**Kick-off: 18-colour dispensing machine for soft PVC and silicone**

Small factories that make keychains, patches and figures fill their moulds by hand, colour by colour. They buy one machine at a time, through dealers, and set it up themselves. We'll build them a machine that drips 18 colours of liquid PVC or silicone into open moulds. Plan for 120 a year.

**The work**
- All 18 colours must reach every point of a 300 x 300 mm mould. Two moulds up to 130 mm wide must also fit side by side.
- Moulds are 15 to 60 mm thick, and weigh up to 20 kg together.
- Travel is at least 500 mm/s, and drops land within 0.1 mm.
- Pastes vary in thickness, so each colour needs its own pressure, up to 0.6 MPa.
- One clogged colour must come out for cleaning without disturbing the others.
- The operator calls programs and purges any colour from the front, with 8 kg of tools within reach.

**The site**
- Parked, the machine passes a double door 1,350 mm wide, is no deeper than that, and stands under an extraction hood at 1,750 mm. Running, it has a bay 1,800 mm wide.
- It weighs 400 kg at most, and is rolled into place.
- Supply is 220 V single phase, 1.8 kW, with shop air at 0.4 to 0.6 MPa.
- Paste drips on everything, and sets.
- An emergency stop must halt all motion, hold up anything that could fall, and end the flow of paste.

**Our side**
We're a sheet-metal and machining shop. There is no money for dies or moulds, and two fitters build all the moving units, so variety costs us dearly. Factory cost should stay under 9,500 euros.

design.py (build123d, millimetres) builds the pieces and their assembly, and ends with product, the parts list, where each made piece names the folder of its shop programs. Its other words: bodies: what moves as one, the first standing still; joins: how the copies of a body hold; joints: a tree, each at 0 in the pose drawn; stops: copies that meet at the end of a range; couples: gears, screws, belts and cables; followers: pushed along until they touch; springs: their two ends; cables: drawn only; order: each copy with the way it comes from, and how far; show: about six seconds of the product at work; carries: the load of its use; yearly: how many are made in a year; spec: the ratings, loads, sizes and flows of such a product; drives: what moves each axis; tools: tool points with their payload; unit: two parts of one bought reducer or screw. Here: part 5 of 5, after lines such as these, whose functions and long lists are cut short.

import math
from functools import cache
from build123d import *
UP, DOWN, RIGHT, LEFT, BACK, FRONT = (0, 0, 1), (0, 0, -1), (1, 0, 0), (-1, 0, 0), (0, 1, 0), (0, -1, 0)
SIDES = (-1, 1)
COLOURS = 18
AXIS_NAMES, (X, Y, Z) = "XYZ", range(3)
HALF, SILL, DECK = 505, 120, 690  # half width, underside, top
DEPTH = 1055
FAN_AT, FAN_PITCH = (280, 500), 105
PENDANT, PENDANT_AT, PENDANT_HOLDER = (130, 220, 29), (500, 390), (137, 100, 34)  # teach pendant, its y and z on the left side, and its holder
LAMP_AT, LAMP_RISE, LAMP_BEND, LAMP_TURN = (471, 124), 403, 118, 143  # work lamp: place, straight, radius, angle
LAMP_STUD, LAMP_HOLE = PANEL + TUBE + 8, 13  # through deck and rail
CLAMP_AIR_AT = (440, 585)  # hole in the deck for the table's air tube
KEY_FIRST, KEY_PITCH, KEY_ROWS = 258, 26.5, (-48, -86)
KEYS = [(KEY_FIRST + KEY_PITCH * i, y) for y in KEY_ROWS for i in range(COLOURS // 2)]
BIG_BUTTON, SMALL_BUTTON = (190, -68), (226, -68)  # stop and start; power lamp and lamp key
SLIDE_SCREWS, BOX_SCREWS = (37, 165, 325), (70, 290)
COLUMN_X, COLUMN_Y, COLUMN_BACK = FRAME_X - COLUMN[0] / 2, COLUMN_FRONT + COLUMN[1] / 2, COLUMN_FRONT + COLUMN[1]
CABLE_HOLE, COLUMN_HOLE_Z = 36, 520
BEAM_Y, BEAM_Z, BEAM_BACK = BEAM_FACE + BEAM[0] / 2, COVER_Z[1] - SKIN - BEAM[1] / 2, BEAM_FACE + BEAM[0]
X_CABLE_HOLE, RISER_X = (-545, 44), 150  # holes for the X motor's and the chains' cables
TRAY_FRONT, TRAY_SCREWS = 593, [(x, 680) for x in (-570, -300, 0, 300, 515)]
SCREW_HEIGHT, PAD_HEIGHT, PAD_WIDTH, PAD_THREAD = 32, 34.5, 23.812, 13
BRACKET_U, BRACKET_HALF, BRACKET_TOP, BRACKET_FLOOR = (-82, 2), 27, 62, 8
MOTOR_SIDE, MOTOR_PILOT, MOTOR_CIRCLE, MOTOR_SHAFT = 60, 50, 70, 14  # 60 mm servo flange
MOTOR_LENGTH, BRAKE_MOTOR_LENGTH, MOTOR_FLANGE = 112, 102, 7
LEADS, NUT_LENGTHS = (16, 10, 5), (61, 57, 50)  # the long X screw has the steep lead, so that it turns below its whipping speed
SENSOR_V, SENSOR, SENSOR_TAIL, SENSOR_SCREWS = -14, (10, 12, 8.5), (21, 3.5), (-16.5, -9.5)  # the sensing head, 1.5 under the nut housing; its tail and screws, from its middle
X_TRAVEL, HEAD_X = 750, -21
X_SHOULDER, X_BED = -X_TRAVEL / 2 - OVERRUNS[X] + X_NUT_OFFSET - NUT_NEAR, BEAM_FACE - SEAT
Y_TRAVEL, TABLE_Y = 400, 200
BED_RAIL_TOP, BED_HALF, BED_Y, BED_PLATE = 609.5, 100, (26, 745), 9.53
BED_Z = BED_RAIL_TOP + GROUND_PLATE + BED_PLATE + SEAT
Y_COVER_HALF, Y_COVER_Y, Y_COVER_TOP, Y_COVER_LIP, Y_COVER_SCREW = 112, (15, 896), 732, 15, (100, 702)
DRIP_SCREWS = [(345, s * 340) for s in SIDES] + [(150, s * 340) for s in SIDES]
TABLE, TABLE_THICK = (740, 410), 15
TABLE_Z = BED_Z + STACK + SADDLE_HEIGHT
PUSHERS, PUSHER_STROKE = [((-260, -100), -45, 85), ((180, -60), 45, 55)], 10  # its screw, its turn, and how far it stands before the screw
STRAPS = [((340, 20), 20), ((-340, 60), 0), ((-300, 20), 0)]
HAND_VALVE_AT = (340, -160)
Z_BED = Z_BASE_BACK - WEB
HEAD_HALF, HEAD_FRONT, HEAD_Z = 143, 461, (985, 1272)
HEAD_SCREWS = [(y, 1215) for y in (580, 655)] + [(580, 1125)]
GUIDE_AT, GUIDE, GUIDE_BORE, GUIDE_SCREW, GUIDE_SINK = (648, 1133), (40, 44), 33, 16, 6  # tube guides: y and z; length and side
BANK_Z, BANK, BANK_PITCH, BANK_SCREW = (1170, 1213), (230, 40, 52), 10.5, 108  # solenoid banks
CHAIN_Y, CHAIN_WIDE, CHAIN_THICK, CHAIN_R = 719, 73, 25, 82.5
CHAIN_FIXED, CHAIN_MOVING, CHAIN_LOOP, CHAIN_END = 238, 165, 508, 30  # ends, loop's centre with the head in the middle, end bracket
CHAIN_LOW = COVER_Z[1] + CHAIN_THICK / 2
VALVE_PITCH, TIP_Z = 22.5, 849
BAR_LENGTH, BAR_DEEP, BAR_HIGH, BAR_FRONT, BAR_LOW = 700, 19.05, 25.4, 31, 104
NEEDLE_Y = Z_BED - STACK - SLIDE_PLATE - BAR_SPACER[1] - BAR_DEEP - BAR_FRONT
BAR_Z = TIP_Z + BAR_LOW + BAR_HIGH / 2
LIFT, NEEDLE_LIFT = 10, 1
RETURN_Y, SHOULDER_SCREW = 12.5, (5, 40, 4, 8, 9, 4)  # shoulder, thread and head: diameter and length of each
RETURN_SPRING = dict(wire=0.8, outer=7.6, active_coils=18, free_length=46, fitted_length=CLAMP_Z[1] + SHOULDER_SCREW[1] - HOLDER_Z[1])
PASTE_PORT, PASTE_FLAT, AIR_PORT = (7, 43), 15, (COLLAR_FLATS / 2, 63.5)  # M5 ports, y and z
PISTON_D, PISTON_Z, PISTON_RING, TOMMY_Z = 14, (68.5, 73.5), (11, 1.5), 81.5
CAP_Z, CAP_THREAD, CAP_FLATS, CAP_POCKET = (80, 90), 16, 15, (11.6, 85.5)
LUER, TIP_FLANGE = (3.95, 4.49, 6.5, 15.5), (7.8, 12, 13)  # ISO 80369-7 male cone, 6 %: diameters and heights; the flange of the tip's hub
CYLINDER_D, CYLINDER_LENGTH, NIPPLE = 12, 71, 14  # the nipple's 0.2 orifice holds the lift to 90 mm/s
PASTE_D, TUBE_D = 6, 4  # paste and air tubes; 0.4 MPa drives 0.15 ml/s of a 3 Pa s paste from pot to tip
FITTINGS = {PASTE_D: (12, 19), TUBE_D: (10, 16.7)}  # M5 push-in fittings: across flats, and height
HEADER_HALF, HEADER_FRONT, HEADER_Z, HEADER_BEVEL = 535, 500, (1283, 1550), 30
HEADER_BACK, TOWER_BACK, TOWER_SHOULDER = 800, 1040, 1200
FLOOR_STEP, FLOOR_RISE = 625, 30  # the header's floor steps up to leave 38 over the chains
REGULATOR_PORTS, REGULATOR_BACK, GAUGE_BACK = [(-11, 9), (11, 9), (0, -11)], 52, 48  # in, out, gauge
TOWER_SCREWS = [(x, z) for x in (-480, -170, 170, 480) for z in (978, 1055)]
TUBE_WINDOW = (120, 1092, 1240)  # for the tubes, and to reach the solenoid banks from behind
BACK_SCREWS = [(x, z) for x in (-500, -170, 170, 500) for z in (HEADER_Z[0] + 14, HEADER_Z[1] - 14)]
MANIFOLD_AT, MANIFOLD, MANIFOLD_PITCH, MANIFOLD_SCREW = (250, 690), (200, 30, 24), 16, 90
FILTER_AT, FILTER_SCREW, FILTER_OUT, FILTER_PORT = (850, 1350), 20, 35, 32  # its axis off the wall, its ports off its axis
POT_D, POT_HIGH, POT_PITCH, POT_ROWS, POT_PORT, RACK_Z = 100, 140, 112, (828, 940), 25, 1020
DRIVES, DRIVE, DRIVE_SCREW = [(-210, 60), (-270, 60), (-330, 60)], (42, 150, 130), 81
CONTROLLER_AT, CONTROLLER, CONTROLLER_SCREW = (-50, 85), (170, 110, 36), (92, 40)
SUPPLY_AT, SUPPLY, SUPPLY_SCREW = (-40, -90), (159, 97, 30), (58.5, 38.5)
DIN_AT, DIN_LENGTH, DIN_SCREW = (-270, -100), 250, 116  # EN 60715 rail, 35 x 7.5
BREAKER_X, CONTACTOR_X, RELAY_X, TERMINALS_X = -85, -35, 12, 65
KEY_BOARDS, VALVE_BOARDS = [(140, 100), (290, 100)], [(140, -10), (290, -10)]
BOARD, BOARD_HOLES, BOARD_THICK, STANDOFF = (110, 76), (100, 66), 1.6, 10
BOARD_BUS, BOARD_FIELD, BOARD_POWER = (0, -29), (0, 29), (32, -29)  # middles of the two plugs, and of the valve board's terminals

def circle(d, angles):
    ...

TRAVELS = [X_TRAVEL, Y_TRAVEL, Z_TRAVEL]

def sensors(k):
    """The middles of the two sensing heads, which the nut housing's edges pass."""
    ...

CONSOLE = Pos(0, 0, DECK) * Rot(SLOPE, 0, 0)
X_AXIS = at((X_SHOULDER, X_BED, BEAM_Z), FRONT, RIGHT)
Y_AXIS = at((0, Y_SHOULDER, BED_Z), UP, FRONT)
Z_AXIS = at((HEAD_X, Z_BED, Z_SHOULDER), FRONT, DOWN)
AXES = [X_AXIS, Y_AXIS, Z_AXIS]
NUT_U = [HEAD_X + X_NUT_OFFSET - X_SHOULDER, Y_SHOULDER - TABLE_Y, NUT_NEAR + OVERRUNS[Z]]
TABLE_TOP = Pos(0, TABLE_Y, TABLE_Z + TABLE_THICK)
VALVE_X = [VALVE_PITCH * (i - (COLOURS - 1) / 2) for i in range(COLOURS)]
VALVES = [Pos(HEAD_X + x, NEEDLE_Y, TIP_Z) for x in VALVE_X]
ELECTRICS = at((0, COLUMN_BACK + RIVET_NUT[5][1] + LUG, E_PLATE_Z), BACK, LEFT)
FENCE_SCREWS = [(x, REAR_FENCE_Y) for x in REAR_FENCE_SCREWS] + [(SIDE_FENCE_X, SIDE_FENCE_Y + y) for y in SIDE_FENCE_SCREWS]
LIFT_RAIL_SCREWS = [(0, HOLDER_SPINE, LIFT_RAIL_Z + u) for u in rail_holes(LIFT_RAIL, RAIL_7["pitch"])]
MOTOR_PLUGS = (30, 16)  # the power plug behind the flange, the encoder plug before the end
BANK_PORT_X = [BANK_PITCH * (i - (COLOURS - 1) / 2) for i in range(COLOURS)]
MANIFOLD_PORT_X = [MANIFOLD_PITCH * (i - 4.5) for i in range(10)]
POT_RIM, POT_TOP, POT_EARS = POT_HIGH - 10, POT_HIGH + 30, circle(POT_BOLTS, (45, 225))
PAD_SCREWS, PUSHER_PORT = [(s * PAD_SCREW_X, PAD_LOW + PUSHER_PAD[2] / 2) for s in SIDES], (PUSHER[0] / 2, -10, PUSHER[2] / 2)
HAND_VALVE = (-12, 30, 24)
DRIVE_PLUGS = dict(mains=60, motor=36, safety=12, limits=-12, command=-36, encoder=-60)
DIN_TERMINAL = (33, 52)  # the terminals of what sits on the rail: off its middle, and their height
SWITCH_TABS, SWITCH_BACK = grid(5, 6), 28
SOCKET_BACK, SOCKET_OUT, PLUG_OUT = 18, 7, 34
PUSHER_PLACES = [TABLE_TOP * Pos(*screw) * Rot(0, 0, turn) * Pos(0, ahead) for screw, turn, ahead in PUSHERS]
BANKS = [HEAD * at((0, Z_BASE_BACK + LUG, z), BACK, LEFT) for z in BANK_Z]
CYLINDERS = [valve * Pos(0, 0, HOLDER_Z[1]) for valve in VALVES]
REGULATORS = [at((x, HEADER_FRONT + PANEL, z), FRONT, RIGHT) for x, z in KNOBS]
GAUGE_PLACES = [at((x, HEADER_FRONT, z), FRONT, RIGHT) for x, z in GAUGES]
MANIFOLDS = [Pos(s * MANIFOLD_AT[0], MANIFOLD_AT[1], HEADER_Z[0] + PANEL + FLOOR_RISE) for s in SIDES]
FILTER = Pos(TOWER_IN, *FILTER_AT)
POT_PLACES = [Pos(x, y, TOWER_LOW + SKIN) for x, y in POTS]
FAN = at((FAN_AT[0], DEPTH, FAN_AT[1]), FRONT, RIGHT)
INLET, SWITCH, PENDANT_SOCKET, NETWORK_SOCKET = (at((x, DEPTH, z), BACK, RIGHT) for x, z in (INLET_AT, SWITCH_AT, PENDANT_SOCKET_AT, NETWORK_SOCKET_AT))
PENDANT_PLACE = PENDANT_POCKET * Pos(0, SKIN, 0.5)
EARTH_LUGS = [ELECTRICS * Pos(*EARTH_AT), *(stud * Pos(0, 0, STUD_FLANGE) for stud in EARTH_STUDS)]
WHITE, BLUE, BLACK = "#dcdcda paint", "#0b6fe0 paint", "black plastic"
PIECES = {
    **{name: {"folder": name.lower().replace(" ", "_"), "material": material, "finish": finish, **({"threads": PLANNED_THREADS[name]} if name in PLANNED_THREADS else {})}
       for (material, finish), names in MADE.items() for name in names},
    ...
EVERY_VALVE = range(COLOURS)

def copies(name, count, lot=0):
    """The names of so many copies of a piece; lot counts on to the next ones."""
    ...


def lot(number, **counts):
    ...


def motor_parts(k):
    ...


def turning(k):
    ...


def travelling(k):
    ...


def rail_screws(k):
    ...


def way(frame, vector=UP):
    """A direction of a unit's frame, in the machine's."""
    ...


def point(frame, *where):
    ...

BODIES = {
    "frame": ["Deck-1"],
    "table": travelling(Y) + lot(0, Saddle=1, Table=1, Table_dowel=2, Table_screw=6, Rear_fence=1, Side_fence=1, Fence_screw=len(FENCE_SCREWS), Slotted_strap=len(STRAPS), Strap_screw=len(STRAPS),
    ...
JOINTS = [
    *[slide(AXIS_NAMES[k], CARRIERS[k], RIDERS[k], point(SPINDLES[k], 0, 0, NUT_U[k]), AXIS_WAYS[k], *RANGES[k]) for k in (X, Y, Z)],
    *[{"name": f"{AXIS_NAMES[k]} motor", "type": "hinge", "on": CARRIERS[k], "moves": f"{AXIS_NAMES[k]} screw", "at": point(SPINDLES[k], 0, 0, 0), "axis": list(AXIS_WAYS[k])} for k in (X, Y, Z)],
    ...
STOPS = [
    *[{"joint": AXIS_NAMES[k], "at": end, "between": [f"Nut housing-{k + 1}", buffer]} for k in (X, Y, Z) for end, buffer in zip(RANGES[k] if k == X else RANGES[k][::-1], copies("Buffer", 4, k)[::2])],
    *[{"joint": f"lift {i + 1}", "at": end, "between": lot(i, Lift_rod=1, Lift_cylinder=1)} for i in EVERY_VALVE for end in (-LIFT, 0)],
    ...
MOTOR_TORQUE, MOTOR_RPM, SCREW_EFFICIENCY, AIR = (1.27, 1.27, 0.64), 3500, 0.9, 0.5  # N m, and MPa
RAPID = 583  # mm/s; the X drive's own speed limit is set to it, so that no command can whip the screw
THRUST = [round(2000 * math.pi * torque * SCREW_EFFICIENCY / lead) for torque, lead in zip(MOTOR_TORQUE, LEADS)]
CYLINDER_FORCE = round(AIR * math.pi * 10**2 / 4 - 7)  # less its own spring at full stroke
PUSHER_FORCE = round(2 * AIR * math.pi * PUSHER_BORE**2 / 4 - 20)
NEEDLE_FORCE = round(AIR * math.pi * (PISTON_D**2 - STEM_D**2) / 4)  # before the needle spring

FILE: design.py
DRIVEN = [
    *[{"joint": AXIS_NAMES[k], "by": motor_parts(k), "rated": THRUST[k], "peak": 3 * THRUST[k], "speed": min(RAPID, round(MOTOR_RPM * LEADS[k] / 60)), "brake": k == Z} for k in (X, Y, Z)],
    *[{"joint": f"lift {i + 1}", "by": lot(i, Lift_cylinder=1, Lift_rod=1), "rated": CYLINDER_FORCE, "peak": CYLINDER_FORCE, "speed": 90} for i in EVERY_VALVE],
    *[{"joint": f"open {i + 1}", "by": lot(i, Valve_body=1, Piston=1), "rated": NEEDLE_FORCE, "peak": NEEDLE_FORCE, "speed": 100} for i in EVERY_VALVE],
    *[{"joint": f"push {i + 1}", "by": lot(i, Pusher=1, Pusher_rod=1), "rated": PUSHER_FORCE, "peak": PUSHER_FORCE, "speed": 100} for i in range(2)],
]


# ---------------------------------------------------------------- Joins


def joined(how, piece, *others):
    return [[piece, other, how] for other in others]


def side_welds(n):
    """One side of the frame: 1 is the left, 2 the right."""
    front, rear = f"Leg-{n}", f"Leg-{n + 2}"
    return [
        *joined("weld", front, f"Corner plate-{n}", f"Low side rail-{n}", "Cross rail-1", "Cross rail-4", f"Front side rail-{n}", f"Slide carrier-{n}", "Front skin-1"),
        *joined("weld", rear, f"Corner plate-{n + 2}", f"Low side rail-{n}", "Cross rail-2", "Cross rail-5", f"Rear side rail-{n}", "Rear skin-1"),
        *joined("weld", f"Low side rail-{n}", "Cross rail-3", f"Corner plate-{n}", f"Corner plate-{n + 2}", f"Side skin-{n}", "Floor-1"),
        *joined("weld", f"Column-{n}", f"Low side rail-{n}", "Cross rail-3", f"Front side rail-{n}", f"Rear side rail-{n}", "Bed rail-1", f"Slide carrier-{n}", f"Column cap-{n}", "Cross bar-1"),
        *joined("weld", f"Front side rail-{n}", f"Side skin-{n}", "Deck-1"),
        *joined("weld", "Deck-1", f"Rear side rail-{n}", f"Console end-{n}", f"Console end-{n + 2}", f"Cover lug-{n}"),
        *joined("weld", f"Console end-{n + 2}", "Recess floor-1"), *joined("weld", "Console front-1", f"Console end-{n}", f"Console end-{n + 2}"),
        *joined("weld", f"Deck bearer-{n}", "Front skin-1", "Cross rail-5", "Deck-1"),
        *joined("weld", "Front skin-1", f"Panel lug-{n}"),
        *joined("weld", "Beam-1", f"X rail pad-{n}", f"X rail pad-{n + 2}", f"Beam end-{n}"),
        *joined("weld", "Y bed-1", f"Y rail pad-{n}"),
        *joined("weld", f"Tower side-{n}", "Tower wall-1", "Header face-1", "Header tie-1", "Pot shelf-1", "Pot rack-1"),
    ]


TIE_NUTS, FACE_NUTS = (copies("Header back nut", len(BACK_SCREWS))[n::2] for n in range(2))
JOINS = [
    *side_welds(1), *side_welds(2),
    ["Bed seat-1", "Cross rail-4", "weld"], ["Bed seat-2", "Bed rail-1", "weld"], ["Drawer front-1", "Drawer box-1", "weld"],
    *[join for k, bed in enumerate(("Beam-1", "Y bed-1")) for join in joined("weld", bed, *lot(k, Bracket_seat=1, End_seat=1))],
    *joined("weld", "Console front-1", "Deck-1", "Recess floor-1", "Front skin-1"), ["Recess floor-1", "Front skin-1", "weld"], ["Y cover liner-1", "Y cover-1", "weld"], ["Pendant holder-1", "Side skin-1", "weld"],
    *joined("weld", "Header face-1", "Arch strip-1", "Fascia clip-1"), ["Fascia nut-1", "Fascia clip-1", "press"],
    *joined("weld", "Tower wall-1", "Header face-1", "Fascia-1", "Pot shelf-1", "Pot rack-1"),
    ["Earth stud-1", "Column-2", "weld"], ["Earth stud-2", "Rear door-1", "weld"],
    ["Drawer pull-1", "Drawer front-1", "snap"], ["Main switch-1", "Rear skin-1", "snap"],
    *joined("press", "Deck-1", *lot(0, Key_plate_nut=8, Drip_tray_nut=8)),
    *joined("press", "Front skin-1", *copies("Centre plate nut", 4)),
    *joined("press", "Rear skin-1", *lot(0, Door_nut=6, Inlet_nut=2)),
    *joined("press", "Head cover-1", *copies("Head cover nut", 4)),
    *joined("press", "Tower wall-1", *copies("Manifold nut", 4)),
    *joined("press", "Header tie-1", *TIE_NUTS), *joined("press", "Header face-1", *FACE_NUTS),
    *[join for n in range(2) for join in joined("crimp", f"Slide carrier-{n + 1}", *copies("Slide nut", 3, n)) + joined("crimp", f"Column-{2 - n}", *copies("Electrical plate nut", 2, n))],
    *[[bush, host, "press"] for n in range(2) for bush, host in zip(copies("Cable bush", 3, n), (f"Column-{n + 1}", "Beam-1", "Beam-1"))],
    *[[*lot(i, Regulator_knob=1, Regulator=1), "snap"] for i in EVERY_VALVE],
    *joined("snap", "DIN rail-1", "Breaker-1", "Contactor-1", "Safety relay-1", "Terminal blocks-1"),
    *[join for n in (1, 2) for join in joined("press", f"Beam dowel-{n}", f"Column cap-{n}", "Beam-1") + joined("press", f"Bed dowel-{n}", f"Bed seat-{n}", "Y bed-1")],
    *[join for n, host in enumerate(("Bracket seat-1", "End seat-1", "Bracket seat-2", "End seat-2", "Z base-1", "Z base-1")) for join in joined("press", host, *copies("Drive dowel", 2, n))],
    *joined("press", "Saddle-1", *copies("Table dowel", 2)),
    *joined("press", "X carriage-1", *copies("Carriage dowel", 2)),
    *[join for k in (X, Y, Z) for join in joined("clamp", f"Coupling-{k + 1}", *turning(k)[:2])],
    *[[f"Circlip-{k + 1}", turning(k)[0], "snap"] for k in (X, Y, Z)],
    *[[*lot(i, Dispensing_tip=1, Nozzle=1), "press"] for i in EVERY_VALVE],
    *joined("rests", "Pot shelf-1", *copies("Pot", COLOURS)), ["Pendant holder-1", "Teach pendant-1", "rests"],
]


# ---------------------------------------------------------------- Order of assembly


def put(names, side=None, travel=40):
    names = [names] if isinstance(names, str) else names
    return {"put": names, **({"from": list(side), "travel": travel} if side else {})}


def by_path(names, *moves):
    return {**put(names), "path": [list(move) for move in moves]}


def group(name, *steps):
    return {"group": name, "steps": list(steps)}


def both_sides(name, count, travel=40, outward=1):
    return [put(copies(name, count, n), (outward * s, 0, 0), travel) for n, s in enumerate(SIDES)]


def axis_steps(k):
    """Guides, screw and motor onto the bed of one axis."""
    axis, out, far, near = AXIS_NAMES[k], way(AXES[k]), way(AXES[k], RIGHT), way(AXES[k], LEFT)
    one = lambda name: copies(name, 1, k)
    bearing = lambda n: lot(2 * k + n, Fixed_bearing_inner=1, Fixed_bearing_outer=1)
    blocks = copies(f"{axis} block", 4)
    return [
        put(copies(f"{axis} rail", 2), out), put(rail_screws(k), out),
        put(blocks[::2], far, TRAVELS[k] + 200), put(blocks[1::2], far, TRAVELS[k] + 200),
        put(copies("Drive dowel", 4, k), out), put(copies("Proximity switch", 2, k), out), put(copies("Sensor screw", 4, k), out),
        group(f"{axis} nut", put([f"{axis} ball screw-1", f"{axis} ball nut-1"]), put(one("Nut housing"), near, NUT_U[k] + 100), put(copies("Nut screw", 6, k), far)),
        group(f"{axis} drive", put(one("Motor bracket")), put(bearing(0), far), put(bearing(1), far), put(one("Bearing cap"), far), put(copies("Cap screw", 4, k), far),
              put(copies("Buffer", 2, 2 * k), far), put(f"@{axis} nut", far, 70),
              put(lot(k, Floating_bearing_inner=1, Floating_bearing_outer=1), far), put(one("Circlip"), far),
              group(f"{axis} end", put(one("End block")), put(copies("Buffer", 2, 2 * k + 1), near)), put(f"@{axis} end", far, 60)),
        put(f"@{axis} drive", out, 90), put(copies("Bracket screw", 4, k), out, 90), put(copies("End block screw", 2, k), out, 80),
        put(one("Bearing spacer"), near, 80), put(one("Lock nut"), near, 80), put(one("Coupling"), near, 70),
        put(motor_parts(k), near, 50), put(copies("Motor screw", 4, k), near, 130), put(copies("Coupling screw", 2, k), out, 50),
    ]


def rider_steps(k, plate):
    out = way(AXES[k])
    return [put(plate, out), put(copies(f"{AXIS_NAMES[k]} block screw", 16), out), put(copies("Housing screw", 4, k), out)]


def lift_steps(i):
    one = lambda name: copies(name, 1, i)
    return group(
        f"lift {i + 1}", put(one("Valve holder")), put(one("Lift rail"), FRONT), put(copies("Lift rail screw", len(LIFT_RAIL_SCREWS), i), FRONT), put(one("Lift block"), DOWN, 50),
        put(one("Valve clamp"), FRONT), put(copies("Lift block screw", 4, i), FRONT), put(one("Return spring"), UP), put(one("Spring screw"), UP, 60),
        put(lot(i, Lift_cylinder=1, Lift_rod=1), UP, 70), put(one("Throttle nipple"), UP))


def valve_steps(i):
    one = lambda name: copies(name, 1, i)
    return group(
        f"valve {i + 1}", put(one("Valve body")),
        group(f"needle {i + 1}", put(one("Needle")), put(one("Stem ring"), UP), put(one("Needle ring"), DOWN), put(one("Piston"), UP), put(one("Piston ring"), UP)),
        put(f"@needle {i + 1}", UP, 80), put(one("Needle spring"), UP), put(one("Valve cap"), UP),
        group(f"nozzle {i + 1}", put(one("Nozzle")), put(one("Nozzle ring"), UP)), put(f"@nozzle {i + 1}", DOWN), put(one("Dispensing tip"), DOWN), put(one("Tip nut"), DOWN),
        put(lot(i, Paste_fitting=1, Air_fitting=1), BACK))


def pusher_steps(i):
    ahead, behind = way(PUSHER_PLACES[i], BACK), way(PUSHER_PLACES[i], FRONT)
    return group(f"pusher {i + 1}", put(lot(i, Pusher=1, Pusher_rod=1)), put(lot(i, Pusher_pad=1), ahead), put(lot(i, Pusher_pad_screw=2), ahead),
                 put(lot(i, Pusher_plate=1), behind), put(lot(i, Pusher_plate_screw=2), behind))


SLOPE_UP, SLOPE_DOWN, KEY_COUNT = way(CONSOLE), way(CONSOLE, DOWN), len(KEYS)
CABINET_STEPS = [
    put("Cross rail-3"), *both_sides("Low side rail", 1), put(copies("Leg", 2), FRONT), put(copies("Leg", 2, 1), BACK), put(copies("Cross rail", 2), DOWN, 60),
    put(copies("Corner plate", 4), DOWN), put("Floor-1", UP, 520), put(copies("Column", 2), UP), put(copies("Slide carrier", 2), UP, 520),
    put(["Cross rail-4", "Cross rail-5", "Bed rail-1"], UP, 380), put(copies("Front side rail", 2) + copies("Rear side rail", 2), UP, 300), put(copies("Bed seat", 2), UP),
    group("front", put("Front skin-1"), put(lot(0, Panel_lug=2, Centre_plate_nut=4), BACK, 60)), put("@front", FRONT, 60), put(copies("Deck bearer", 2), UP, 300),
    group("rear", put("Rear skin-1"), put(lot(0, Door_nut=6, Inlet_nut=2), FRONT, 60)), put("@rear", BACK, 60), *both_sides("Side skin", 1), put("Pendant holder-1", LEFT), put("Earth stud-1", BACK),
    group("deck", put("Deck-1"), put(copies("Key plate nut", 8), SLOPE_DOWN, 20), put(copies("Drip tray nut", 8), DOWN)),
    put("@deck", UP, 380), put(copies("Console end", 4), DOWN, 140), put("Console front-1", FRONT, 110), put("Recess floor-1", FRONT, 110),
    put(copies("Cover lug", 2), UP), put("Cross bar-1", UP, 70), put(copies("Column cap", 2), UP),
    *both_sides("Slide nut", len(SLIDE_SCREWS), outward=-1), put(copies("Electrical plate nut", 4) + ["Cable bush-1", "Cable bush-4"], BACK),
    put(lot(0, Castor=4, Castor_wheel=4), DOWN), put(copies("Castor screw", 16), DOWN, 115),
    *[step for n in range(4) for step in (group(f"foot {n + 1}", put(lot(n, Foot=1, Foot_pad=1)), put(lot(n, Foot_nut=1), UP, 70)), put(f"@foot {n + 1}", DOWN, 60))],
]
TABLE_STEPS = [
    group("Y unit", put("Y bed-1"), put(copies("Y rail pad", 2) + lot(Y, Bracket_seat=1, End_seat=1), UP), *axis_steps(Y), *rider_steps(Y, "Saddle-1"), put(copies("Table dowel", 2), UP)),
    by_path("@Y unit", (0, 0, 100), (0, -980, 0)), put(copies("Bed screw", 4), UP, 100), put(copies("Bed dowel", 2), UP, 100),
    put(copies("Drip tray", 2)[:1], LEFT, 45), put(copies("Drip tray", 2)[1:], RIGHT, 45), put(copies("Drip tray screw", 2 * len(DRIP_SCREWS)), UP, 10),
    group("Y cover", put("Y cover-1"), put("Y cover liner-1", DOWN)), by_path("@Y cover", (0, 0, 70), (0, -980, 0)), put(copies("Y cover screw", 2), FRONT), put(copies("Y cover screw", 2, 1), BACK),
    group("table", put("Table-1"), put("Hand valve-1", DOWN), put(copies("Hand valve screw", 2), DOWN)), put("@table", UP, 60), put(copies("Table screw", 6), UP),
    put(lot(0, Rear_fence=1, Side_fence=1, Slotted_strap=len(STRAPS)), UP), *[step for i in range(2) for step in (pusher_steps(i), put(f"@pusher {i + 1}", UP))],
    put(lot(0, Fence_screw=len(FENCE_SCREWS), Strap_screw=len(STRAPS), Pusher_screw=2), UP),
]
BRIDGE_STEPS = [
    group("beam", put("Beam-1"), put(copies("X rail pad", 2) + lot(X, Bracket_seat=1, End_seat=1), FRONT), put(copies("X rail pad", 2, 1), FRONT),
          *both_sides("Beam end", 1), put(["Cable bush-2", "Cable bush-5"], FRONT), *axis_steps(X), *rider_steps(X, "X carriage-1"), put(copies("Carriage dowel", 2), FRONT)),
    put("@beam", UP, 60), put(copies("Beam bolt", 8), UP, 180), put(copies("Beam dowel", 2), UP, 180),
    put("Chain tray-1", BACK, 180), put(copies("Tray screw", len(TRAY_SCREWS)), UP), put(["Cable bush-3", "Cable bush-6"], UP), *both_sides("Cover end", 1), *both_sides("Cover end screw", 4),
    group("Z unit", put("Z base-1"), *axis_steps(Z)), put("@Z unit", FRONT), put(copies("Z base screw", 4), FRONT, 90), *rider_steps(Z, "Z slide-1"),
    group("head frame", put("Head frame-1"), put(copies("Solenoid bank", 2), BACK, 220), put(copies("Bank screw", 4), BACK, 60), *both_sides("Tube guide", 1), *both_sides("Guide screw", 2, 50)),
    put("@head frame", BACK, 220), put(copies("Head frame screw", 4), BACK), put(copies("Chain bracket", 4), UP), put(copies("Chain screw", 8), UP),
    put(copies("Bar spacer", 4), FRONT), put("Valve bar-1", FRONT), put(copies("Bar screw", 4), FRONT, 60),
    *both_sides("Head side", 1, 50), *both_sides("Head side screw", len(HEAD_SCREWS)),
    put("Beam cover-1", RIGHT, 1200), put(copies("Beam cover screw", 2), DOWN), put(copies("Beam cover screw", 2, 1), UP),
    *[lift_steps(i) for i in EVERY_VALVE], *[put(f"@lift {i + 1}", FRONT, 70) for i in EVERY_VALVE], put(copies("Holder screw", COLOURS), UP),
    *[valve_steps(i) for i in EVERY_VALVE], *[put(f"@valve {i + 1}", DOWN, 20) for i in EVERY_VALVE], put(copies("Clamp screw", COLOURS), FRONT),
]

HEADER_STEPS = [
    group("tower", put("Tower wall-1"), put(copies("Manifold nut", 4), DOWN), put(["Pot shelf-1", "Pot rack-1"], BACK), put("Fascia-1", UP),
          group("face", put("Header face-1"), put(FACE_NUTS, FRONT), put("Arch strip-1", BACK)), put("@face", FRONT, 320),
          group("clip", put("Fascia clip-1"), put("Fascia nut-1", BACK)), put("@clip", BACK, 60), put("Fascia screw-1", FRONT), *both_sides("Tower side", 1),
          group("tie", put("Header tie-1"), put(TIE_NUTS, FRONT)), put("@tie", BACK, 280),
          put(copies("Air manifold", 2), UP), put(copies("Manifold screw", 4), UP),
          put(lot(0, Regulator=COLOURS, Regulator_knob=COLOURS), BACK, 400), put(copies("Regulator nut", COLOURS), FRONT),
          put(lot(0, Gauge=COLOURS, Gauge_dial=COLOURS), FRONT, 60), by_path(copies("Gauge clamp", COLOURS), (0, 70, 0), (0, 0, 70), (0, 330, 0)),
          put("Header back-1", BACK, 260), put(copies("Header back screw", len(BACK_SCREWS)), BACK), put("Grommet-2", BACK, 260),
          put("Filter regulator-1", LEFT), put(copies("Filter screw", 2), RIGHT)),
    put("@tower", BACK, 620), put(copies("Tower screw", len(TOWER_SCREWS)), BACK), by_path(lot(0, Pot=COLOURS, Pot_lid=COLOURS), (0, 0, 95), (0, 320, 0)),
    group("head cover", put("Head cover-1"), *both_sides("Head cover nut", 2, outward=-1)), by_path("@head cover", (0, 0, 140), (0, -200, 0)), *both_sides("Head cover screw", 2),
]
ELECTRICAL_STEPS = [
    put(lot(0, Lamp_arm=1, Lamp_collar=1, Lamp_body=1, Lamp_bezel=1), UP, 70), by_path("Lamp nut-1", (0, 0, -20), (-120, 0, 0), (0, 0, -70), (0, 1000, 0)), put("Grommet-1", UP),
    *[by_path(name, (0, 30, 0), (-150, 0, 120), (0, 400, 0)) for name in ("Earth lug-2", "Earth washer-2", "Earth nut-1")],
    group("electrics", put("Electrical plate-1"), put(lot(0, Servo_drive=3, Motion_controller=1, Power_supply=1, DIN_rail=1, Earth_lug=1, Standoff=16), BACK),
          put("Earth washer-1", BACK), put(lot(0, Drive_screw=6, Controller_screw=4, DIN_rail_screw=2, Earth_screw=1), BACK), put(copies("Supply screw", 4), FRONT),
          put(lot(0, Breaker=1, Contactor=1, Safety_relay=1, Terminal_blocks=1), BACK),
          put(lot(0, Key_board=2, Valve_board=2), BACK), put(copies("Board screw", 16), BACK)),
    put("@electrics", BACK, 320), put(copies("Electrical plate screw", 4), BACK), put(["Mains inlet-1", "Main switch-1"], BACK), put(copies("Inlet screw", 2), BACK),
    put(["Pendant socket-1", "Network socket-1"], BACK), by_path(["Pendant socket nut-1", "Network socket nut-1"], (0, -45, 0), (0, 0, 90), (0, 100, 0)),
    put("Pendant plug-1", BACK), put("Teach pendant-1", UP, 110),
    group("door", put("Rear door-1"), put("Earth stud-2", FRONT), put("Earth lug-3", FRONT), put("Earth washer-3", FRONT), put("Earth nut-2", FRONT),
          put(["Fan-1", "Fan rotor-1"], FRONT), put(copies("Fan screw", 4), BACK), put(copies("Fan nut", 4), FRONT)),
    put("@door", BACK, 60), put(copies("Door screw", 6), BACK),
    group("left keys", put("Left key plate-1"), put(copies("Key", KEY_COUNT) + ["Power lamp-1"], SLOPE_UP), put(["Stop button-1", "Stop head-1"], SLOPE_UP, 60),
          put(copies("Key nut", KEY_COUNT) + [f"Key nut-{2 * KEY_COUNT + 2}", "Button nut-1"], SLOPE_DOWN, 60)),
    group("right keys", put("Right key plate-1"), put(copies("Key", KEY_COUNT, 1) + [f"Key-{2 * KEY_COUNT + 1}"], SLOPE_UP), put(["Start button-1", "Start head-1"], SLOPE_UP, 60),
          put(copies("Key nut", KEY_COUNT, 1) + [f"Key nut-{2 * KEY_COUNT + 1}", "Button nut-2"], SLOPE_DOWN, 60)),
    put("@left keys", SLOPE_UP, 60), put("@right keys", SLOPE_UP, 60), put(copies("Key plate screw", 8), SLOPE_UP),
    put("Centre plate-1", FRONT, 110), put(copies("Centre plate screw", 4), FRONT, 110),
]
DRAWER_STEPS = [
    *[put(lot(n, Drawer_slide=1, Drawer_runner=1), FRONT, 400) for n in range(2)], *both_sides("Slide screw", len(SLIDE_SCREWS), outward=-1),
    group("drawer", put("Drawer box-1"), put("Drawer front-1", FRONT), put("Drawer pull-1", FRONT)), put("@drawer", FRONT, 400),
    *[by_path(copies("Drawer screw", 2, n), (-s * 30, 0, 0), (0, 0, 70), (0, 1050, 0)) for n, s in enumerate(SIDES)],
    put("Lower panel-1", FRONT), put(copies("Panel screw", 4), FRONT),
]


# ---------------------------------------------------------------- Cables and tubes


def via(body, *points, bend=None):
    return [(body, Vector(p), bend) for p in points]


def fixed(*points, bend=None):
    return via("frame", *points, bend=bend)


def cable(d, finish, corners):
    """Straight from corner to corner, and round each at four diameters, or at its own bend."""
    legs = [b[1] - a[1] for a, b in zip(corners, corners[1:])]
    ways = [leg.normalized() for leg in legs]
    wanted = [0, *((bend or 4 * d) * math.tan(math.radians(a.get_angle(b)) / 2) for (_, _, bend), a, b in zip(corners[1:], ways, ways[1:])), 0]
    share = [min(1, (leg.length - 0.2) / max(a + b, 0.1)) for leg, a, b in zip(legs, wanted, wanted[1:])]
    through = [(*corners[0][:2], ways[0])]
    for k, (body, corner, _) in enumerate(corners[1:-1], 1):
        back = wanted[k] * min(share[k - 1], share[k])
        through += [(body, corner - ways[k - 1] * back, ways[k - 1]), (body, corner + ways[k] * back, ways[k])][: 2 if back > 0.1 else 1]
    through.append((*corners[-1][:2], ways[-1]))
    return {"d": d, "finish": finish, "through": [[body, [round(c, 2) for c in p], [round(c, 3) for c in w]] for body, p, w in through]}


def terminal(place, u=0, v=0, height=0):
    """A terminal of a part on the electrical plate."""
    return point(ELECTRICS, place[0] + u, place[1] + v, height)


def raised(p, y):
    return (p[0], y, p[2])


def hop(d, finish, start, end, y):
    """A lead that rises off the electrical plate to y, and crosses to another terminal."""
    return cable(d, finish, fixed(start, raised(start, y), raised(end, y), end))


def up_column(side, start, y, a, b):
    """From a terminal, into a column and up it to the beam; a and b are the lane within the holes."""
    x, z = side * COLUMN_X + a, COLUMN_HOLE_Z + b
    return fixed(start, raised(start, y), (x, y, z), (x, BEAM_Y + b, z), (x, BEAM_Y + b, BEAM_Z + b))


def through_chain(side, a, b):
    """Along one drag chain, a behind its middle and b inside it. The loop's centre moves half as far as the head."""
    y, r = CHAIN_Y + a, CHAIN_R - b
    x, low, high = side * (CHAIN_LOOP + r) + HEAD_X / 2, CHAIN_LOW + b, CHAIN_LOW + b + 2 * r
    return fixed((side * CHAIN_FIXED, y, low)) + fixed((x, y, low), (x, y, high), bend=r) + via("carriage", (HEAD_X + side * CHAIN_MOVING, y, high))


def to_head(side, a, b, inward):
    """Up the riser, through the chain, and on over the head to inward of its middle."""
    x, y = side * (RISER_X - 4 - b), CHAIN_Y + a
    return (fixed((x, y, BEAM_Z + b), (x, y, CHAIN_LOW + 12 + b), (side * (CHAIN_FIXED - CHAIN_END), y, CHAIN_LOW + b)) + through_chain(side, a, b)
            + via("carriage", (HEAD_X + inward, y, CHAIN_LOW + 2 * CHAIN_R - b)))


POWER, SIGNAL, GREY = "#e07a1e rubber", "#2f7d4a rubber", "grey rubber"
PASTE, AIR_TUBE, LIFT_TUBE = "#f4f4f6 plastic", "#e2e6ee plastic", "#86a6dc plastic"
LANE = [COLUMN_BACK + 165 + 8 * n for n in range(12)]  # heights over the electrical plate, clear of the drives
OVER = BED_RAIL_TOP + 18  # the Y motor's leads, the lamp's cord and the table's air tube run at about this height, over the bed rails


def drive_plug(k, name, u=0):
    return terminal(DRIVES[k], u, DRIVE_PLUGS[name], DRIVE[2])


def controller_plug(n, row, u=0):
    return terminal(CONTROLLER_AT, 40 * n - 60 + u, 40 * row, CONTROLLER[2])


def din(x, row, u=0):
    return terminal(DIN_AT, x + u, row * DIN_TERMINAL[0], DIN_TERMINAL[1])


def board_plug(board, plug, u=0):
    return terminal(board, plug[0] + u, plug[1], STANDOFF + BOARD_THICK + 2)


def supply_terminal(v):
    return terminal(SUPPLY_AT, 8 - SUPPLY[0] / 2, v, 18)


def from_console(d, finish, start, x, lane, end, y, depth=30):
    """Up the slope behind the key plate, along it to x, back through the cabinet, and across under the Y motor."""
    a, b = lane
    along = KEY_ROWS[0] + 10
    turn = point(CONSOLE, x + a, along, -depth - b)
    corners = [point(CONSOLE, *start, -depth), point(CONSOLE, start[0], along, -depth - b), turn] if abs(start[0] - x) > 1 else [point(CONSOLE, *start, -depth), turn]
    return cable(d, finish, fixed(*corners, (x + a, COLUMN_BACK, turn[2]), (x + a, y, turn[2] - 35), (end[0], y, turn[2] - 35), raised(end, y), end))


def key_lead(side, n, place):
    board = KEY_BOARDS[side < 0]
    end = board_plug(board, BOARD_FIELD, 2.54 * (n - 9))
    return from_console(1.6, GREY, (side * place[0], place[1] + 1.4), side * 240, (1.7 * (n % 5 - 2), 1.7 * (n // 5)), end, COLUMN_BACK + 45 + 1.7 * (n // 5))


def motor_leads(name, n, d, finish):
    """One of the two cables of each motor: n is 0 for power and brake, 1 for the encoder."""
    along = [BRACKET_U[0] - (MOTOR_PLUGS[0], length - MOTOR_PLUGS[1])[n] for length in (MOTOR_LENGTH, MOTOR_LENGTH, BRAKE_MOTOR_LENGTH)]
    plug, s = MOTOR_SIDE / 2 + 13, SIDES[n]
    x_hole = X_CABLE_HOLE[0] - 3.5 * s
    y_plug, z_plug = point(Y_AXIS, along[Y], plug, SCREW_HEIGHT), point(Z_AXIS, along[Z], plug, SCREW_HEIGHT)
    y_drive, z_over, z_x = drive_plug(Y, name), CHAIN_LOW + 2 * CHAIN_R - 2, HEAD_X + 80 + 20 * n
    return [
        cable(d, finish, up_column(-1, drive_plug(X, name), LANE[n], -8, 4.5 * s)[:-1]
              + fixed((-COLUMN_X - 8, BEAM_Y + 4.5 * s, BEAM_Z + 40), (x_hole, BEAM_Y + 4.5 * s, BEAM_Z + 40), (x_hole, X_BED - SCREW_HEIGHT, BEAM_Z + 40), point(X_AXIS, along[X] + 9 * s, 40, SCREW_HEIGHT))),
        cable(d, finish, fixed(y_drive, raised(y_drive, LANE[2 + n]), (y_drive[0], LANE[2 + n], OVER), (88 - 10 * n, LANE[2 + n], OVER), (88 - 10 * n, y_plug[1], y_plug[2]), y_plug)),
        cable(d, finish, up_column(1, drive_plug(Z, name), LANE[n], 0, 7 * s) + to_head(1, 6.5, (0.5, -6)[n], z_x - HEAD_X)
              + via("carriage", (z_x, z_plug[1] + 60, z_over), *([(z_x, z_plug[1], z_over)] if n == 0 else []), (z_x, z_plug[1], z_plug[2]), z_plug)),
    ]


def sensor_leads(n):
    """The lead of one end switch of each axis: from its drive, past the motor bracket and along the trough."""
    lane, x_hole, plugs = (-32.5, -36)[n], X_CABLE_HOLE[0] + 4 * n, [drive_plug(k, "limits", 4 * SIDES[n]) for k in (X, Y, Z)]

    def trough(k, body):
        u, v = sensors(k)[n]
        u, v = u + sum(SENSOR_SCREWS) / 2, v - SENSOR[1] / 2
        return via(body, *(point(AXES[k], *p) for p in ((BRACKET_U[0] - 25, lane, 4), (u, lane, 2), (u, v, 2))))

    return [
        cable(3, BLACK, up_column(-1, plugs[X], LANE[2], 0, 11 * SIDES[n])[:-1]
              + fixed((-COLUMN_X, BEAM_Y + 11 * SIDES[n], BEAM_Z - X_CABLE_HOLE[1]), (x_hole, BEAM_Y + 11 * SIDES[n], BEAM_Z - X_CABLE_HOLE[1]), (x_hole, X_BED - 8, BEAM_Z - X_CABLE_HOLE[1]))
              + trough(X, "frame")),
        cable(3, BLACK, fixed(plugs[Y], raised(plugs[Y], LANE[4 + n]), (lane, LANE[4 + n], BED_Z + 4)) + trough(Y, "frame")),
        cable(3, BLACK, up_column(-1, plugs[Z], LANE[3], 0, 3 * SIDES[n]) + to_head(-1, -7 + 4 * n, 8, lane)
              + via("carriage", (HEAD_X + lane, Z_BED - 4, CHAIN_LOW + 2 * CHAIN_R - 8)) + trough(Z, "carriage")),
    ]


def bank_lead(n):
    plug = point(BANKS[n], -BANK_SCREW, -12.5, 26)
    b = 4.3 * SIDES[n]
    return cable(8, GREY, up_column(-1, board_plug(VALVE_BOARDS[n], BOARD_FIELD), LANE[4 + n], 8, 5 * SIDES[n]) + to_head(-1, 6.5, b, -20 + 20 * n)
                 + via("carriage", (HEAD_X + 20 * n, CHAIN_Y + 6.5, plug[2]), (plug[0], CHAIN_Y + 6.5, plug[2]), plug))


def to_valve(i, seat, y, top):
    """Out of the tube guide, round to the front in a loose loop, and over to valve i; seat is its place in the guide."""
    side, (a, b) = SIDES[i >= COLOURS // 2], seat
    z, far = GUIDE_AT[1] + b, HEAD_X + side * (TUBE_LOOP + a)
    return (via("carriage", (HEAD_X + side * (HEAD_HALF + GUIDE[0]), GUIDE_AT[0] + a, z)) + via("carriage", (far, GUIDE_AT[0] + a, z), bend=90)
            + via("slide", (far, y, z), bend=70) + via("slide", (HEAD_X + VALVE_X[i] + side * top[0], y, top[1] + b), bend=top[2]))


TUBE_LOOP = 305  # how far the tubes stand out from the head's middle


def colour_tubes(i):
    """All that one colour needs: air to its regulator, gauge and pot, paste to its valve, and the valve's two air tubes."""
    side = SIDES[i >= COLOURS // 2]
    j = i if side < 0 else COLOURS - 1 - i  # counted from the outside
    valve, x = f"valve {i + 1}", HEAD_X + VALVE_X[i]
    supply, outlet, gauge = (point(REGULATORS[i], *port, -REGULATOR_BACK) for port in REGULATOR_PORTS)
    stem, feed = point(GAUGE_PLACES[i], 0, 0, -GAUGE_BACK), point(MANIFOLDS[side > 0], MANIFOLD_PORT_X[i if side < 0 else i - 8], 0, MANIFOLD[2] + 8)
    pot_air, pot_paste = (point(POT_PLACES[i], s * POT_PORT, 0, POT_TOP) for s in SIDES)
    gap, behind = BEAM_BACK + 13 + 5 * (i % 2), HEADER_FRONT + 95
    pitch = PASTE_D + 0.2
    a, b = pitch * (j % 5) - 25.4, pitch * (j // 5 - 0.5)  # two layers, clear of the chain screws
    window = (side * (55 + pitch * j), TUBE_WINDOW[1] + 22 + b)
    seats = [circle(d, [angle])[0] for d, angle in ((18, 40 * j), (28, 40 * j), (28, 40 * j + 20))]
    drop, reach = HEAD_X + side * (55 + pitch * (j // 5)), abs(VALVE_X[0]) - abs(VALVE_X[i])

    def from_bank(n, seat):
        port = point(BANKS[n], -BANK_PORT_X[i], -8, BANK[2])
        return via("carriage", port, (port[0], GUIDE_AT[0] + seat[0], port[2]), (port[0], GUIDE_AT[0] + seat[0], GUIDE_AT[1] + seat[1]))

    def into_fitting(y, port, tube):
        return via("slide", (x, y, BAR_Z + 20), bend=60) + via(valve, (x, y, TIP_Z + port[1]), (x, NEEDLE_Y + port[0] + FITTINGS[tube][1], TIP_Z + port[1]))

    fan = (12 + 0.3 * reach, GUIDE_AT[1] - 18, 50 + 0.5 * reach)
    air_y, paste_y = (NEEDLE_Y + BAR_FRONT + BAR_DEEP + behind_bar for behind_bar in (2.5, 8.5))
    return [
        cable(TUBE_D, LIFT_TUBE, fixed(feed, (*feed[:2], supply[2]), raised(supply, behind + 15), supply)),
        cable(TUBE_D, LIFT_TUBE, fixed(gauge, raised(gauge, behind - 15), raised(stem, behind - 15), stem)),
        cable(TUBE_D, LIFT_TUBE, fixed(outlet, raised(outlet, MANIFOLD_AT[1] + 20), (pot_air[0], gap, HEADER_Z[0] + FLOOR_RISE + 60), (pot_air[0], gap, TOWER_SHOULDER + 20), (*pot_air[:2], pot_air[2] + 55), pot_air)),
        cable(PASTE_D, PASTE, fixed(pot_paste, (*pot_paste[:2], window[1]), (window[0], BEAM_BACK + 28, window[1]), (window[0], CHAIN_Y + a, window[1]), (side * (RISER_X + 30), CHAIN_Y + a, CHAIN_LOW + b))
              + through_chain(side, a, b) + via("carriage", (drop, CHAIN_Y + a, CHAIN_LOW + 2 * CHAIN_R - b), (drop, GUIDE_AT[0] + seats[0][0], GUIDE_AT[1] + seats[0][1]))
              + to_valve(i, seats[0], paste_y, fan) + into_fitting(paste_y, PASTE_PORT, PASTE_D)),
        cable(TUBE_D, AIR_TUBE, from_bank(0, seats[1]) + to_valve(i, seats[1], air_y, fan) + into_fitting(air_y, AIR_PORT, TUBE_D)),
        cable(TUBE_D, LIFT_TUBE, from_bank(1, seats[2]) + to_valve(i, seats[2], NEEDLE_Y, (0, GUIDE_AT[1] - 10, 40)) + via("slide", point(CYLINDERS[i], 0, 0, CYLINDER_LENGTH + NIPPLE))),
    ]


def air_mains():
    outlet = point(FILTER, -FILTER_OUT, -FILTER_PORT, 0)
    ends = [point(manifold, s * (MANIFOLD[0] / 2 + 8), 7.5, MANIFOLD[2] / 2) for manifold in MANIFOLDS for s in SIDES]
    head, table = (point(manifold, MANIFOLD_PORT_X[n], 0, MANIFOLD[2] + 8) for manifold, n in zip(MANIFOLDS, (-1, 0)))
    inlet, low, high = (point(BANKS[n], s * BANK_SCREW, 12, 26) for n, s in ((0, -1), (0, 1), (1, 1)))
    valve_x, valve_y, valve_z = HAND_VALVE_AT[0], TABLE_Y + HAND_VALVE_AT[1], TABLE_Z - HAND_VALVE[2] / 2
    over, gap, window = HEADER_Z[0] + FLOOR_RISE + 75, BEAM_BACK + 16, TUBE_WINDOW[1] + 34

    def down_to_window(port, x, y):
        return fixed(port, (*port[:2], over), (x, gap + 4, over), (x, gap + 4, window), (x, y, window))

    def to_pusher(n):
        """Under the table, and up through one of its holes."""
        hole, under, (x, y, z) = ((-180, -140), (220, -20))[n], -TABLE_THICK - 20, PUSHER_PORT
        start = (valve_x + HAND_VALVE[0], HAND_VALVE_AT[1] + 10 + 10 * n, -TABLE_THICK - 5.5)
        across = [(hole[0] + 70, *start[1:]), (hole[0], hole[1] - 40, under)] if n else [(-Y_COVER_HALF - 10, *start[1:]), (hole[0] + 28, hole[1], under)]
        corners = [point(TABLE_TOP, *p) for p in (start, *across, (*hole, under), (*hole, 16))]
        return cable(TUBE_D, AIR_TUBE, via("table", *corners, point(PUSHER_PLACES[n], x + 22, y, z), point(PUSHER_PLACES[n], x, y, z)))

    return [
        cable(8, LIFT_TUBE, fixed(outlet, raised(outlet, ends[3][1]), (ends[3][0] + 50, *ends[3][1:]), ends[3])),
        cable(8, LIFT_TUBE, fixed(ends[2], ends[1])),
        cable(6, LIFT_TUBE, down_to_window(head, 20, CHAIN_Y + 6.5) + fixed((RISER_X + 30, CHAIN_Y + 6.5, CHAIN_LOW + 6.5)) + through_chain(1, 6.5, 6.5)
              + via("carriage", (inlet[0] - 25, CHAIN_Y + 6.5, CHAIN_LOW + 2 * CHAIN_R - 6.5), (inlet[0], CHAIN_Y - 15, inlet[2]), inlet)),
        cable(6, LIFT_TUBE, via("carriage", low, raised(low, low[1] + 40), raised(high, high[1] + 40), high)),
        cable(TUBE_D, AIR_TUBE, down_to_window(table, 35, CHAIN_Y + 16)
              + fixed((RISER_X - 8, CHAIN_Y + 10, window), (RISER_X - 8, CHAIN_Y + 10, BEAM_Z - 30), (COLUMN_X + 9, BEAM_Y, BEAM_Z - 30), (COLUMN_X + 9, BEAM_Y, COLUMN_HOLE_Z),
                      (COLUMN_X + 9, COLUMN_BACK + 40, COLUMN_HOLE_Z), (400, COLUMN_BACK + 40, OVER + 20), (400, CLAMP_AIR_AT[1], OVER + 20), (*CLAMP_AIR_AT, OVER + 20), (*CLAMP_AIR_AT, DECK + 30))
              + via("table", (valve_x + 20, valve_y + 90, valve_z), (valve_x + 20, valve_y + 30, valve_z))),
        to_pusher(0), to_pusher(1),
    ]


def mains_and_control():
    live, neutral, earth = (point(INLET, x, y, -28) for x, y in ((-6.5, -4), (6.5, -4), (0, 4)))
    (lug, *bonds), fan = (point(place, 19, 0, 2.5) for place in EARTH_LUGS), point(FAN, -FAN_PITCH / 2 + 15, -FAN_PITCH / 2, 25)
    lamp_cord, low = din(TERMINALS_X, 1, -15), COLUMN_BACK + 120
    lead, plug = point(PENDANT_PLACE, 0, PENDANT[1], PENDANT[2] / 2), point(PENDANT_SOCKET, 0, 0, PLUG_OUT)
    tabs, lamp_low = [point(SWITCH, x, y, -SWITCH_BACK) for x, y in SWITCH_TABS], DECK - LAMP_STUD - 25
    return [
        hop(3, "brown rubber", live, tabs[2], DEPTH - 55), hop(3, "blue rubber", neutral, tabs[3], DEPTH - 65),
        *[cable(3, colour, fixed(pin, raised(pin, low + 40), raised(end, low), end)) for colour, pin, end in (("brown rubber", tabs[0], din(BREAKER_X, -1, 9)), ("blue rubber", tabs[1], din(BREAKER_X, -1, -9)))],
        cable(3, "#8fb523 rubber", fixed(earth, raised(earth, low + 60), (lug[0] - 15, low + 60, lug[2]), (lug[0] - 15, lug[1], lug[2]), lug)),
        cable(3, "#8fb523 rubber", fixed(din(TERMINALS_X, 1, -27), raised(din(TERMINALS_X, 1, -27), low), (lug[0] - 30, low, lug[2]), (lug[0] - 30, lug[1], lug[2]), lug)),
        *[cable(3, "#8fb523 rubber", fixed(start, raised(start, low + 30), (bond[0] - 25, low + 30, bond[2]), (bond[0] - 25, *bond[1:]), bond))
          for start, bond in zip((din(TERMINALS_X, -1, -27), din(TERMINALS_X, -1, -15)), bonds)],
        hop(6, GREY, din(BREAKER_X, 1, 5), din(CONTACTOR_X, 1, 5), low + 10),
        hop(6, GREY, din(BREAKER_X, 1, -7), supply_terminal(25), low + 20),
        *[hop(6, GREY, din(CONTACTOR_X, -1, 8 * k - 14), drive_plug(k, "mains"), LANE[6 + k]) for k in (X, Y, Z)],
        hop(5, "red rubber", supply_terminal(-25), din(TERMINALS_X, -1, 21), low - 20),
        hop(5, "red rubber", din(TERMINALS_X, 1, 21), controller_plug(0, -1), low - 20),
        hop(4, "red rubber", din(TERMINALS_X, -1, -21), din(CONTACTOR_X, -1, 17), low - 20),
        *[hop(5, "red rubber", din(CONTACTOR_X, 1, -8 - 7 * n), board_plug(board, BOARD_POWER, 2.5), LANE[9 + n]) for n, board in enumerate(VALVE_BOARDS)],
        *[hop(3, "red rubber", din(TERMINALS_X, -1, 9 + 6 * n), board_plug(board, BOARD_POWER, -5), LANE[7 + n]) for n, board in enumerate(VALVE_BOARDS)],
        hop(3, "red rubber", din(CONTACTOR_X, 1, -21), drive_plug(Z, "motor", 5), LANE[5]),
        hop(3, "red rubber", din(TERMINALS_X, -1, -9), din(RELAY_X, -1, 7), low - 30),
        hop(4, "yellow rubber", din(RELAY_X, 1, -7), din(CONTACTOR_X, 1, 17), low - 30),
        hop(3, "yellow rubber", din(RELAY_X, -1, 0), controller_plug(1, 1, -8), LANE[1]),
        *[hop(4, "yellow rubber", din(RELAY_X, -1, -7), drive_plug(k, "safety"), LANE[k]) for k in (X, Y, Z)],
        hop(6, GREY, point(PENDANT_SOCKET, 0, 0, -SOCKET_BACK), controller_plug(2, 1), LANE[6]),
        hop(5, "blue rubber", point(NETWORK_SOCKET, 0, 0, -2 * SOCKET_BACK), controller_plug(3, 1), LANE[5]),
        cable(6, BLACK, fixed(lead, (*lead[:2], lead[2] + 50), (lead[0], lead[1] + 110, lead[2] + 50), (lead[0], lead[1] + 110, 4), (lead[0], plug[1] + 40, 4), (plug[0], plug[1] + 40, 4),
                              raised(plug, plug[1] + 40), plug)),  # drawn without its slack
        *[hop(6, SIGNAL, controller_plug(k // 2, 1 - 2 * (k // 2), (-9, 9, 0)[k]), drive_plug(k, "command"), LANE[3 + k]) for k in (X, Y, Z)],
        *[hop(5, GREY, controller_plug(2 + n // 2, -1, 8 * SIDES[n % 2]), board_plug(board, BOARD_BUS), COLUMN_BACK + 70 + 7 * n) for n, board in enumerate(KEY_BOARDS + VALVE_BOARDS)],
        hop(3, BLACK, din(TERMINALS_X, -1, 0), fan, LANE[2]),
        cable(4, BLACK, fixed((*LAMP_AT, DECK - LAMP_STUD), (*LAMP_AT, lamp_low), (390, LAMP_AT[1], lamp_low), (390, 560, OVER - 12), (390, LANE[11], OVER - 12), raised(lamp_cord, LANE[11]), lamp_cord)),
        from_console(3, BLACK, (-SMALL_BUTTON[0], SMALL_BUTTON[1] + 7), -SMALL_BUTTON[0], (0, 0), din(TERMINALS_X, 1, 9), LANE[9]),
        from_console(4, "yellow rubber", (-BIG_BUTTON[0], BIG_BUTTON[1] + 8), -BIG_BUTTON[0], (0, 0), din(RELAY_X, 1, 0), LANE[10], 38),
        from_console(4, "yellow rubber", (BIG_BUTTON[0], BIG_BUTTON[1] + 8), BIG_BUTTON[0], (0, 0), din(RELAY_X, 1, 7), LANE[11], 38),
        from_console(3, "yellow rubber", (BIG_BUTTON[0], BIG_BUTTON[1] + 8), BIG_BUTTON[0], (4, 0), controller_plug(1, 1, 8), LANE[8], 42),
        from_console(1.6, GREY, (SMALL_BUTTON[0], SMALL_BUTTON[1] + 1.4), SMALL_BUTTON[0], (0, 0), board_plug(KEY_BOARDS[0], BOARD_FIELD, 2.54 * 9), COLUMN_BACK + 55),
    ]


# Plugs, cable ducts and ties are left out, and the cores that run together are drawn as one cable
CABLES = [
    # The two drag chains bend as the head runs, so each is drawn as its two side bands, without the links' joints
    *[cable(CHAIN_THICK, BLACK, through_chain(side, s * (CHAIN_WIDE - CHAIN_THICK) / 2, 0)) for side in SIDES for s in SIDES],
    *mains_and_control(),
    *motor_leads("motor", 0, 7, POWER), *motor_leads("encoder", 1, 6, SIGNAL), *sensor_leads(0), *sensor_leads(1), bank_lead(0), bank_lead(1),
    *[key_lead(side, n, place) for side in SIDES for n, place in enumerate(KEYS)],
    *air_mains(),
    *[tube for i in EVERY_VALVE for tube in colour_tubes(i)],
]


# ---------------------------------------------------------------- The product


def valves_to(numbers, lift, needle):
    return {**{f"lift {n}": lift for n in numbers}, **{f"open {n}": needle for n in numbers}}


TABLE_LOAD = 20  # kg of moulds, an estimate

product = {
    "name": "18-colour PVC and silicone dispensing machine",
    "yearly": 120,
    "pieces": PIECES,
    "bodies": BODIES,
    "joins": JOINS,
    "joints": JOINTS,
    "stops": STOPS,
    "couples": [{"follows": f"{AXIS_NAMES[k]} motor", "drive": AXIS_NAMES[k], "ratio": -360 / LEADS[k], "between": [turning(k)[0], travelling(k)[0]], "unit": True} for k in (X, Y, Z)],
    # At 5 m/s2 with the full load, X and Y each ask 0.55 N m of their motors, of 1.27; Z asks 0.1 for its weight and 0.4 in all, of 0.64.
    "drives": DRIVEN,
    "tools": [{"on": "Table-1", "at": point(TABLE_TOP, 0, 0, 0), "payload_kg": TABLE_LOAD}, {"on": "Dispensing tip-9", "at": point(VALVES[8], 0, 0, 0), "payload_kg": 0.01}],
    "followers": [{"joint": f"drop {i + 1}", "between": lot(i, Valve_clamp=1, Lift_rod=1), "toward": 1} for i in EVERY_VALVE],
    "springs": [
        *[{"copy": f"Needle spring-{i + 1}", "from": [f"needle {i + 1}", point(VALVES[i], 0, 0, PISTON_Z[1])], "to": [f"valve {i + 1}", point(VALVES[i], 0, 0, CAP_POCKET[1])]} for i in EVERY_VALVE],
        *[{"copy": f"Return spring-{i + 1}", "from": ["slide", point(CYLINDERS[i], 0, RETURN_Y, 0)], "to": [f"valve {i + 1}", point(CYLINDERS[i], 0, RETURN_Y, RETURN_SPRING["fitted_length"])]} for i in EVERY_VALVE],
    ],
    # 220 V, 8.2 A at peak: inlet, main switch, breaker C10, then the 24 V supply and the contactor, on 1.5 mm2 cores.
    # Earth: from the inlet to the electrical plate and the terminal blocks, and from these to the studs of frame and door; each motor has it in its cable.
    # 220 V behind the contactor, 12 A: the three servo drives. Each feeds its motor (8.4 A at peak, orange, 0.75 mm2) and reads its encoder (green);
    #   the Z cable has two more cores for the brake. X runs up the left column, Z up the right one and through the right chain.
    #   The two end switches of an axis go to its drive's limit inputs, which stop it at peak torque and tell the controller; it homes on them.
    # 24 V, 6.5 A from the supply, by the fused terminals: controller 0.35 A, pendant 0.13 A, safety relay 0.17 A, contactor coil 0.13 A, fan 0.17 A, work lamp 0.2 A
    #   (switched by the controller from its key), pilot lamp, and the valve boards' logic 0.1 A, which so is live whenever the controller is.
    # 24 V behind the contactor's third pole, 1.8 A: the Z brake 0.3 A, in series with the Z drive's brake output, and the two valve boards' coils,
    #   each board with a 20-core cable through the left chain to its bank of 18 solenoids (42 mA each).
    # 5 V, 0.1 A from the controller, with its serial bus: the key boards. Each key has a twin lead to its key board.
    # Jobs: the pendant on the GX16 socket jogs, homes and teaches paths and needle offsets; patterns come by its USB port, or from a PC by the network socket.
    # Stop: the button's two contacts go to the safety relay (yellow). At once it opens the drives' quick-stop inputs (6 mm from full speed) and tells the controller, which ends the job
    #   and clears the valve boards. 0.1 s later it opens both STO channels of each drive and drops the contactor: no torque, Z braked, X and Y on their dynamic brakes, valves shut and raised.
    # Start: one contact resets the relay through the contactor's mirror contact, so a welded pole bars the restart; the other starts a cycle, only on a fresh press after the reset.
    # Air, 0.5 MPa: filter regulator, two manifolds, 18 regulators with gauges and pots; one tube to the solenoid banks, and one to the table's hand valve and pushers.
    "cables": CABLES,
    "order": CABINET_STEPS + TABLE_STEPS + BRIDGE_STEPS + HEADER_STEPS + DRAWER_STEPS + ELECTRICAL_STEPS,
    "show": [
        {"move": {"push 1": PUSHER_STROKE, "push 2": PUSHER_STROKE, "start": 4}, "seconds": 0.3},
        {"move": {"start": 0, "X": 10, "Y": 60}, "seconds": 0.5},
        {"move": {"Z": -66, **valves_to((4, 11), -LIFT, 0)}, "seconds": 0.5},
        {"move": {"X": 80, **valves_to((4, 11), -LIFT, NEEDLE_LIFT)}, "seconds": 0.6},
        {"move": {"Y": 190}, "seconds": 0.6},
        {"move": {"Z": -40, **valves_to((4, 11), 0, 0)}, "seconds": 0.3},
        {"move": {"X": -310, "Y": 70}, "seconds": 1.1},
        {"move": {"Z": -66, **valves_to((18,), -LIFT, NEEDLE_LIFT)}, "seconds": 0.4},
        {"move": {"X": -240, "Y": 180}, "seconds": 0.7},
        {"move": {"Z": 0, **valves_to((18,), 0, 0)}, "seconds": 0.4},
        {"move": {"X": 0, "Y": 0}, "seconds": 0.8},
    ],
    "carries": [{"on": ["Table-1"], "newtons": 10 * TABLE_LOAD}, {"on": ["Drawer box-1"], "newtons": 100}],
    "spec": {
        "size": [1150, 1150, 1550], "grams": 302000, "volts": 220, "watts": 1800,
        "loads": [{"in": "Valve body-1", "bar": 6}],
        "flows": [{"of": "PVC paste", "bar": 6, "in": point(VALVES[0], 0, PASTE_PORT[0] + 10, PASTE_PORT[1]), "out": point(VALVES[0], 0, 0, LUER[2] + 2), "open": {"open 1": NEEDLE_LIFT}, "shut": {"open 1": 0}, "bore": 0.8}],
    },
}
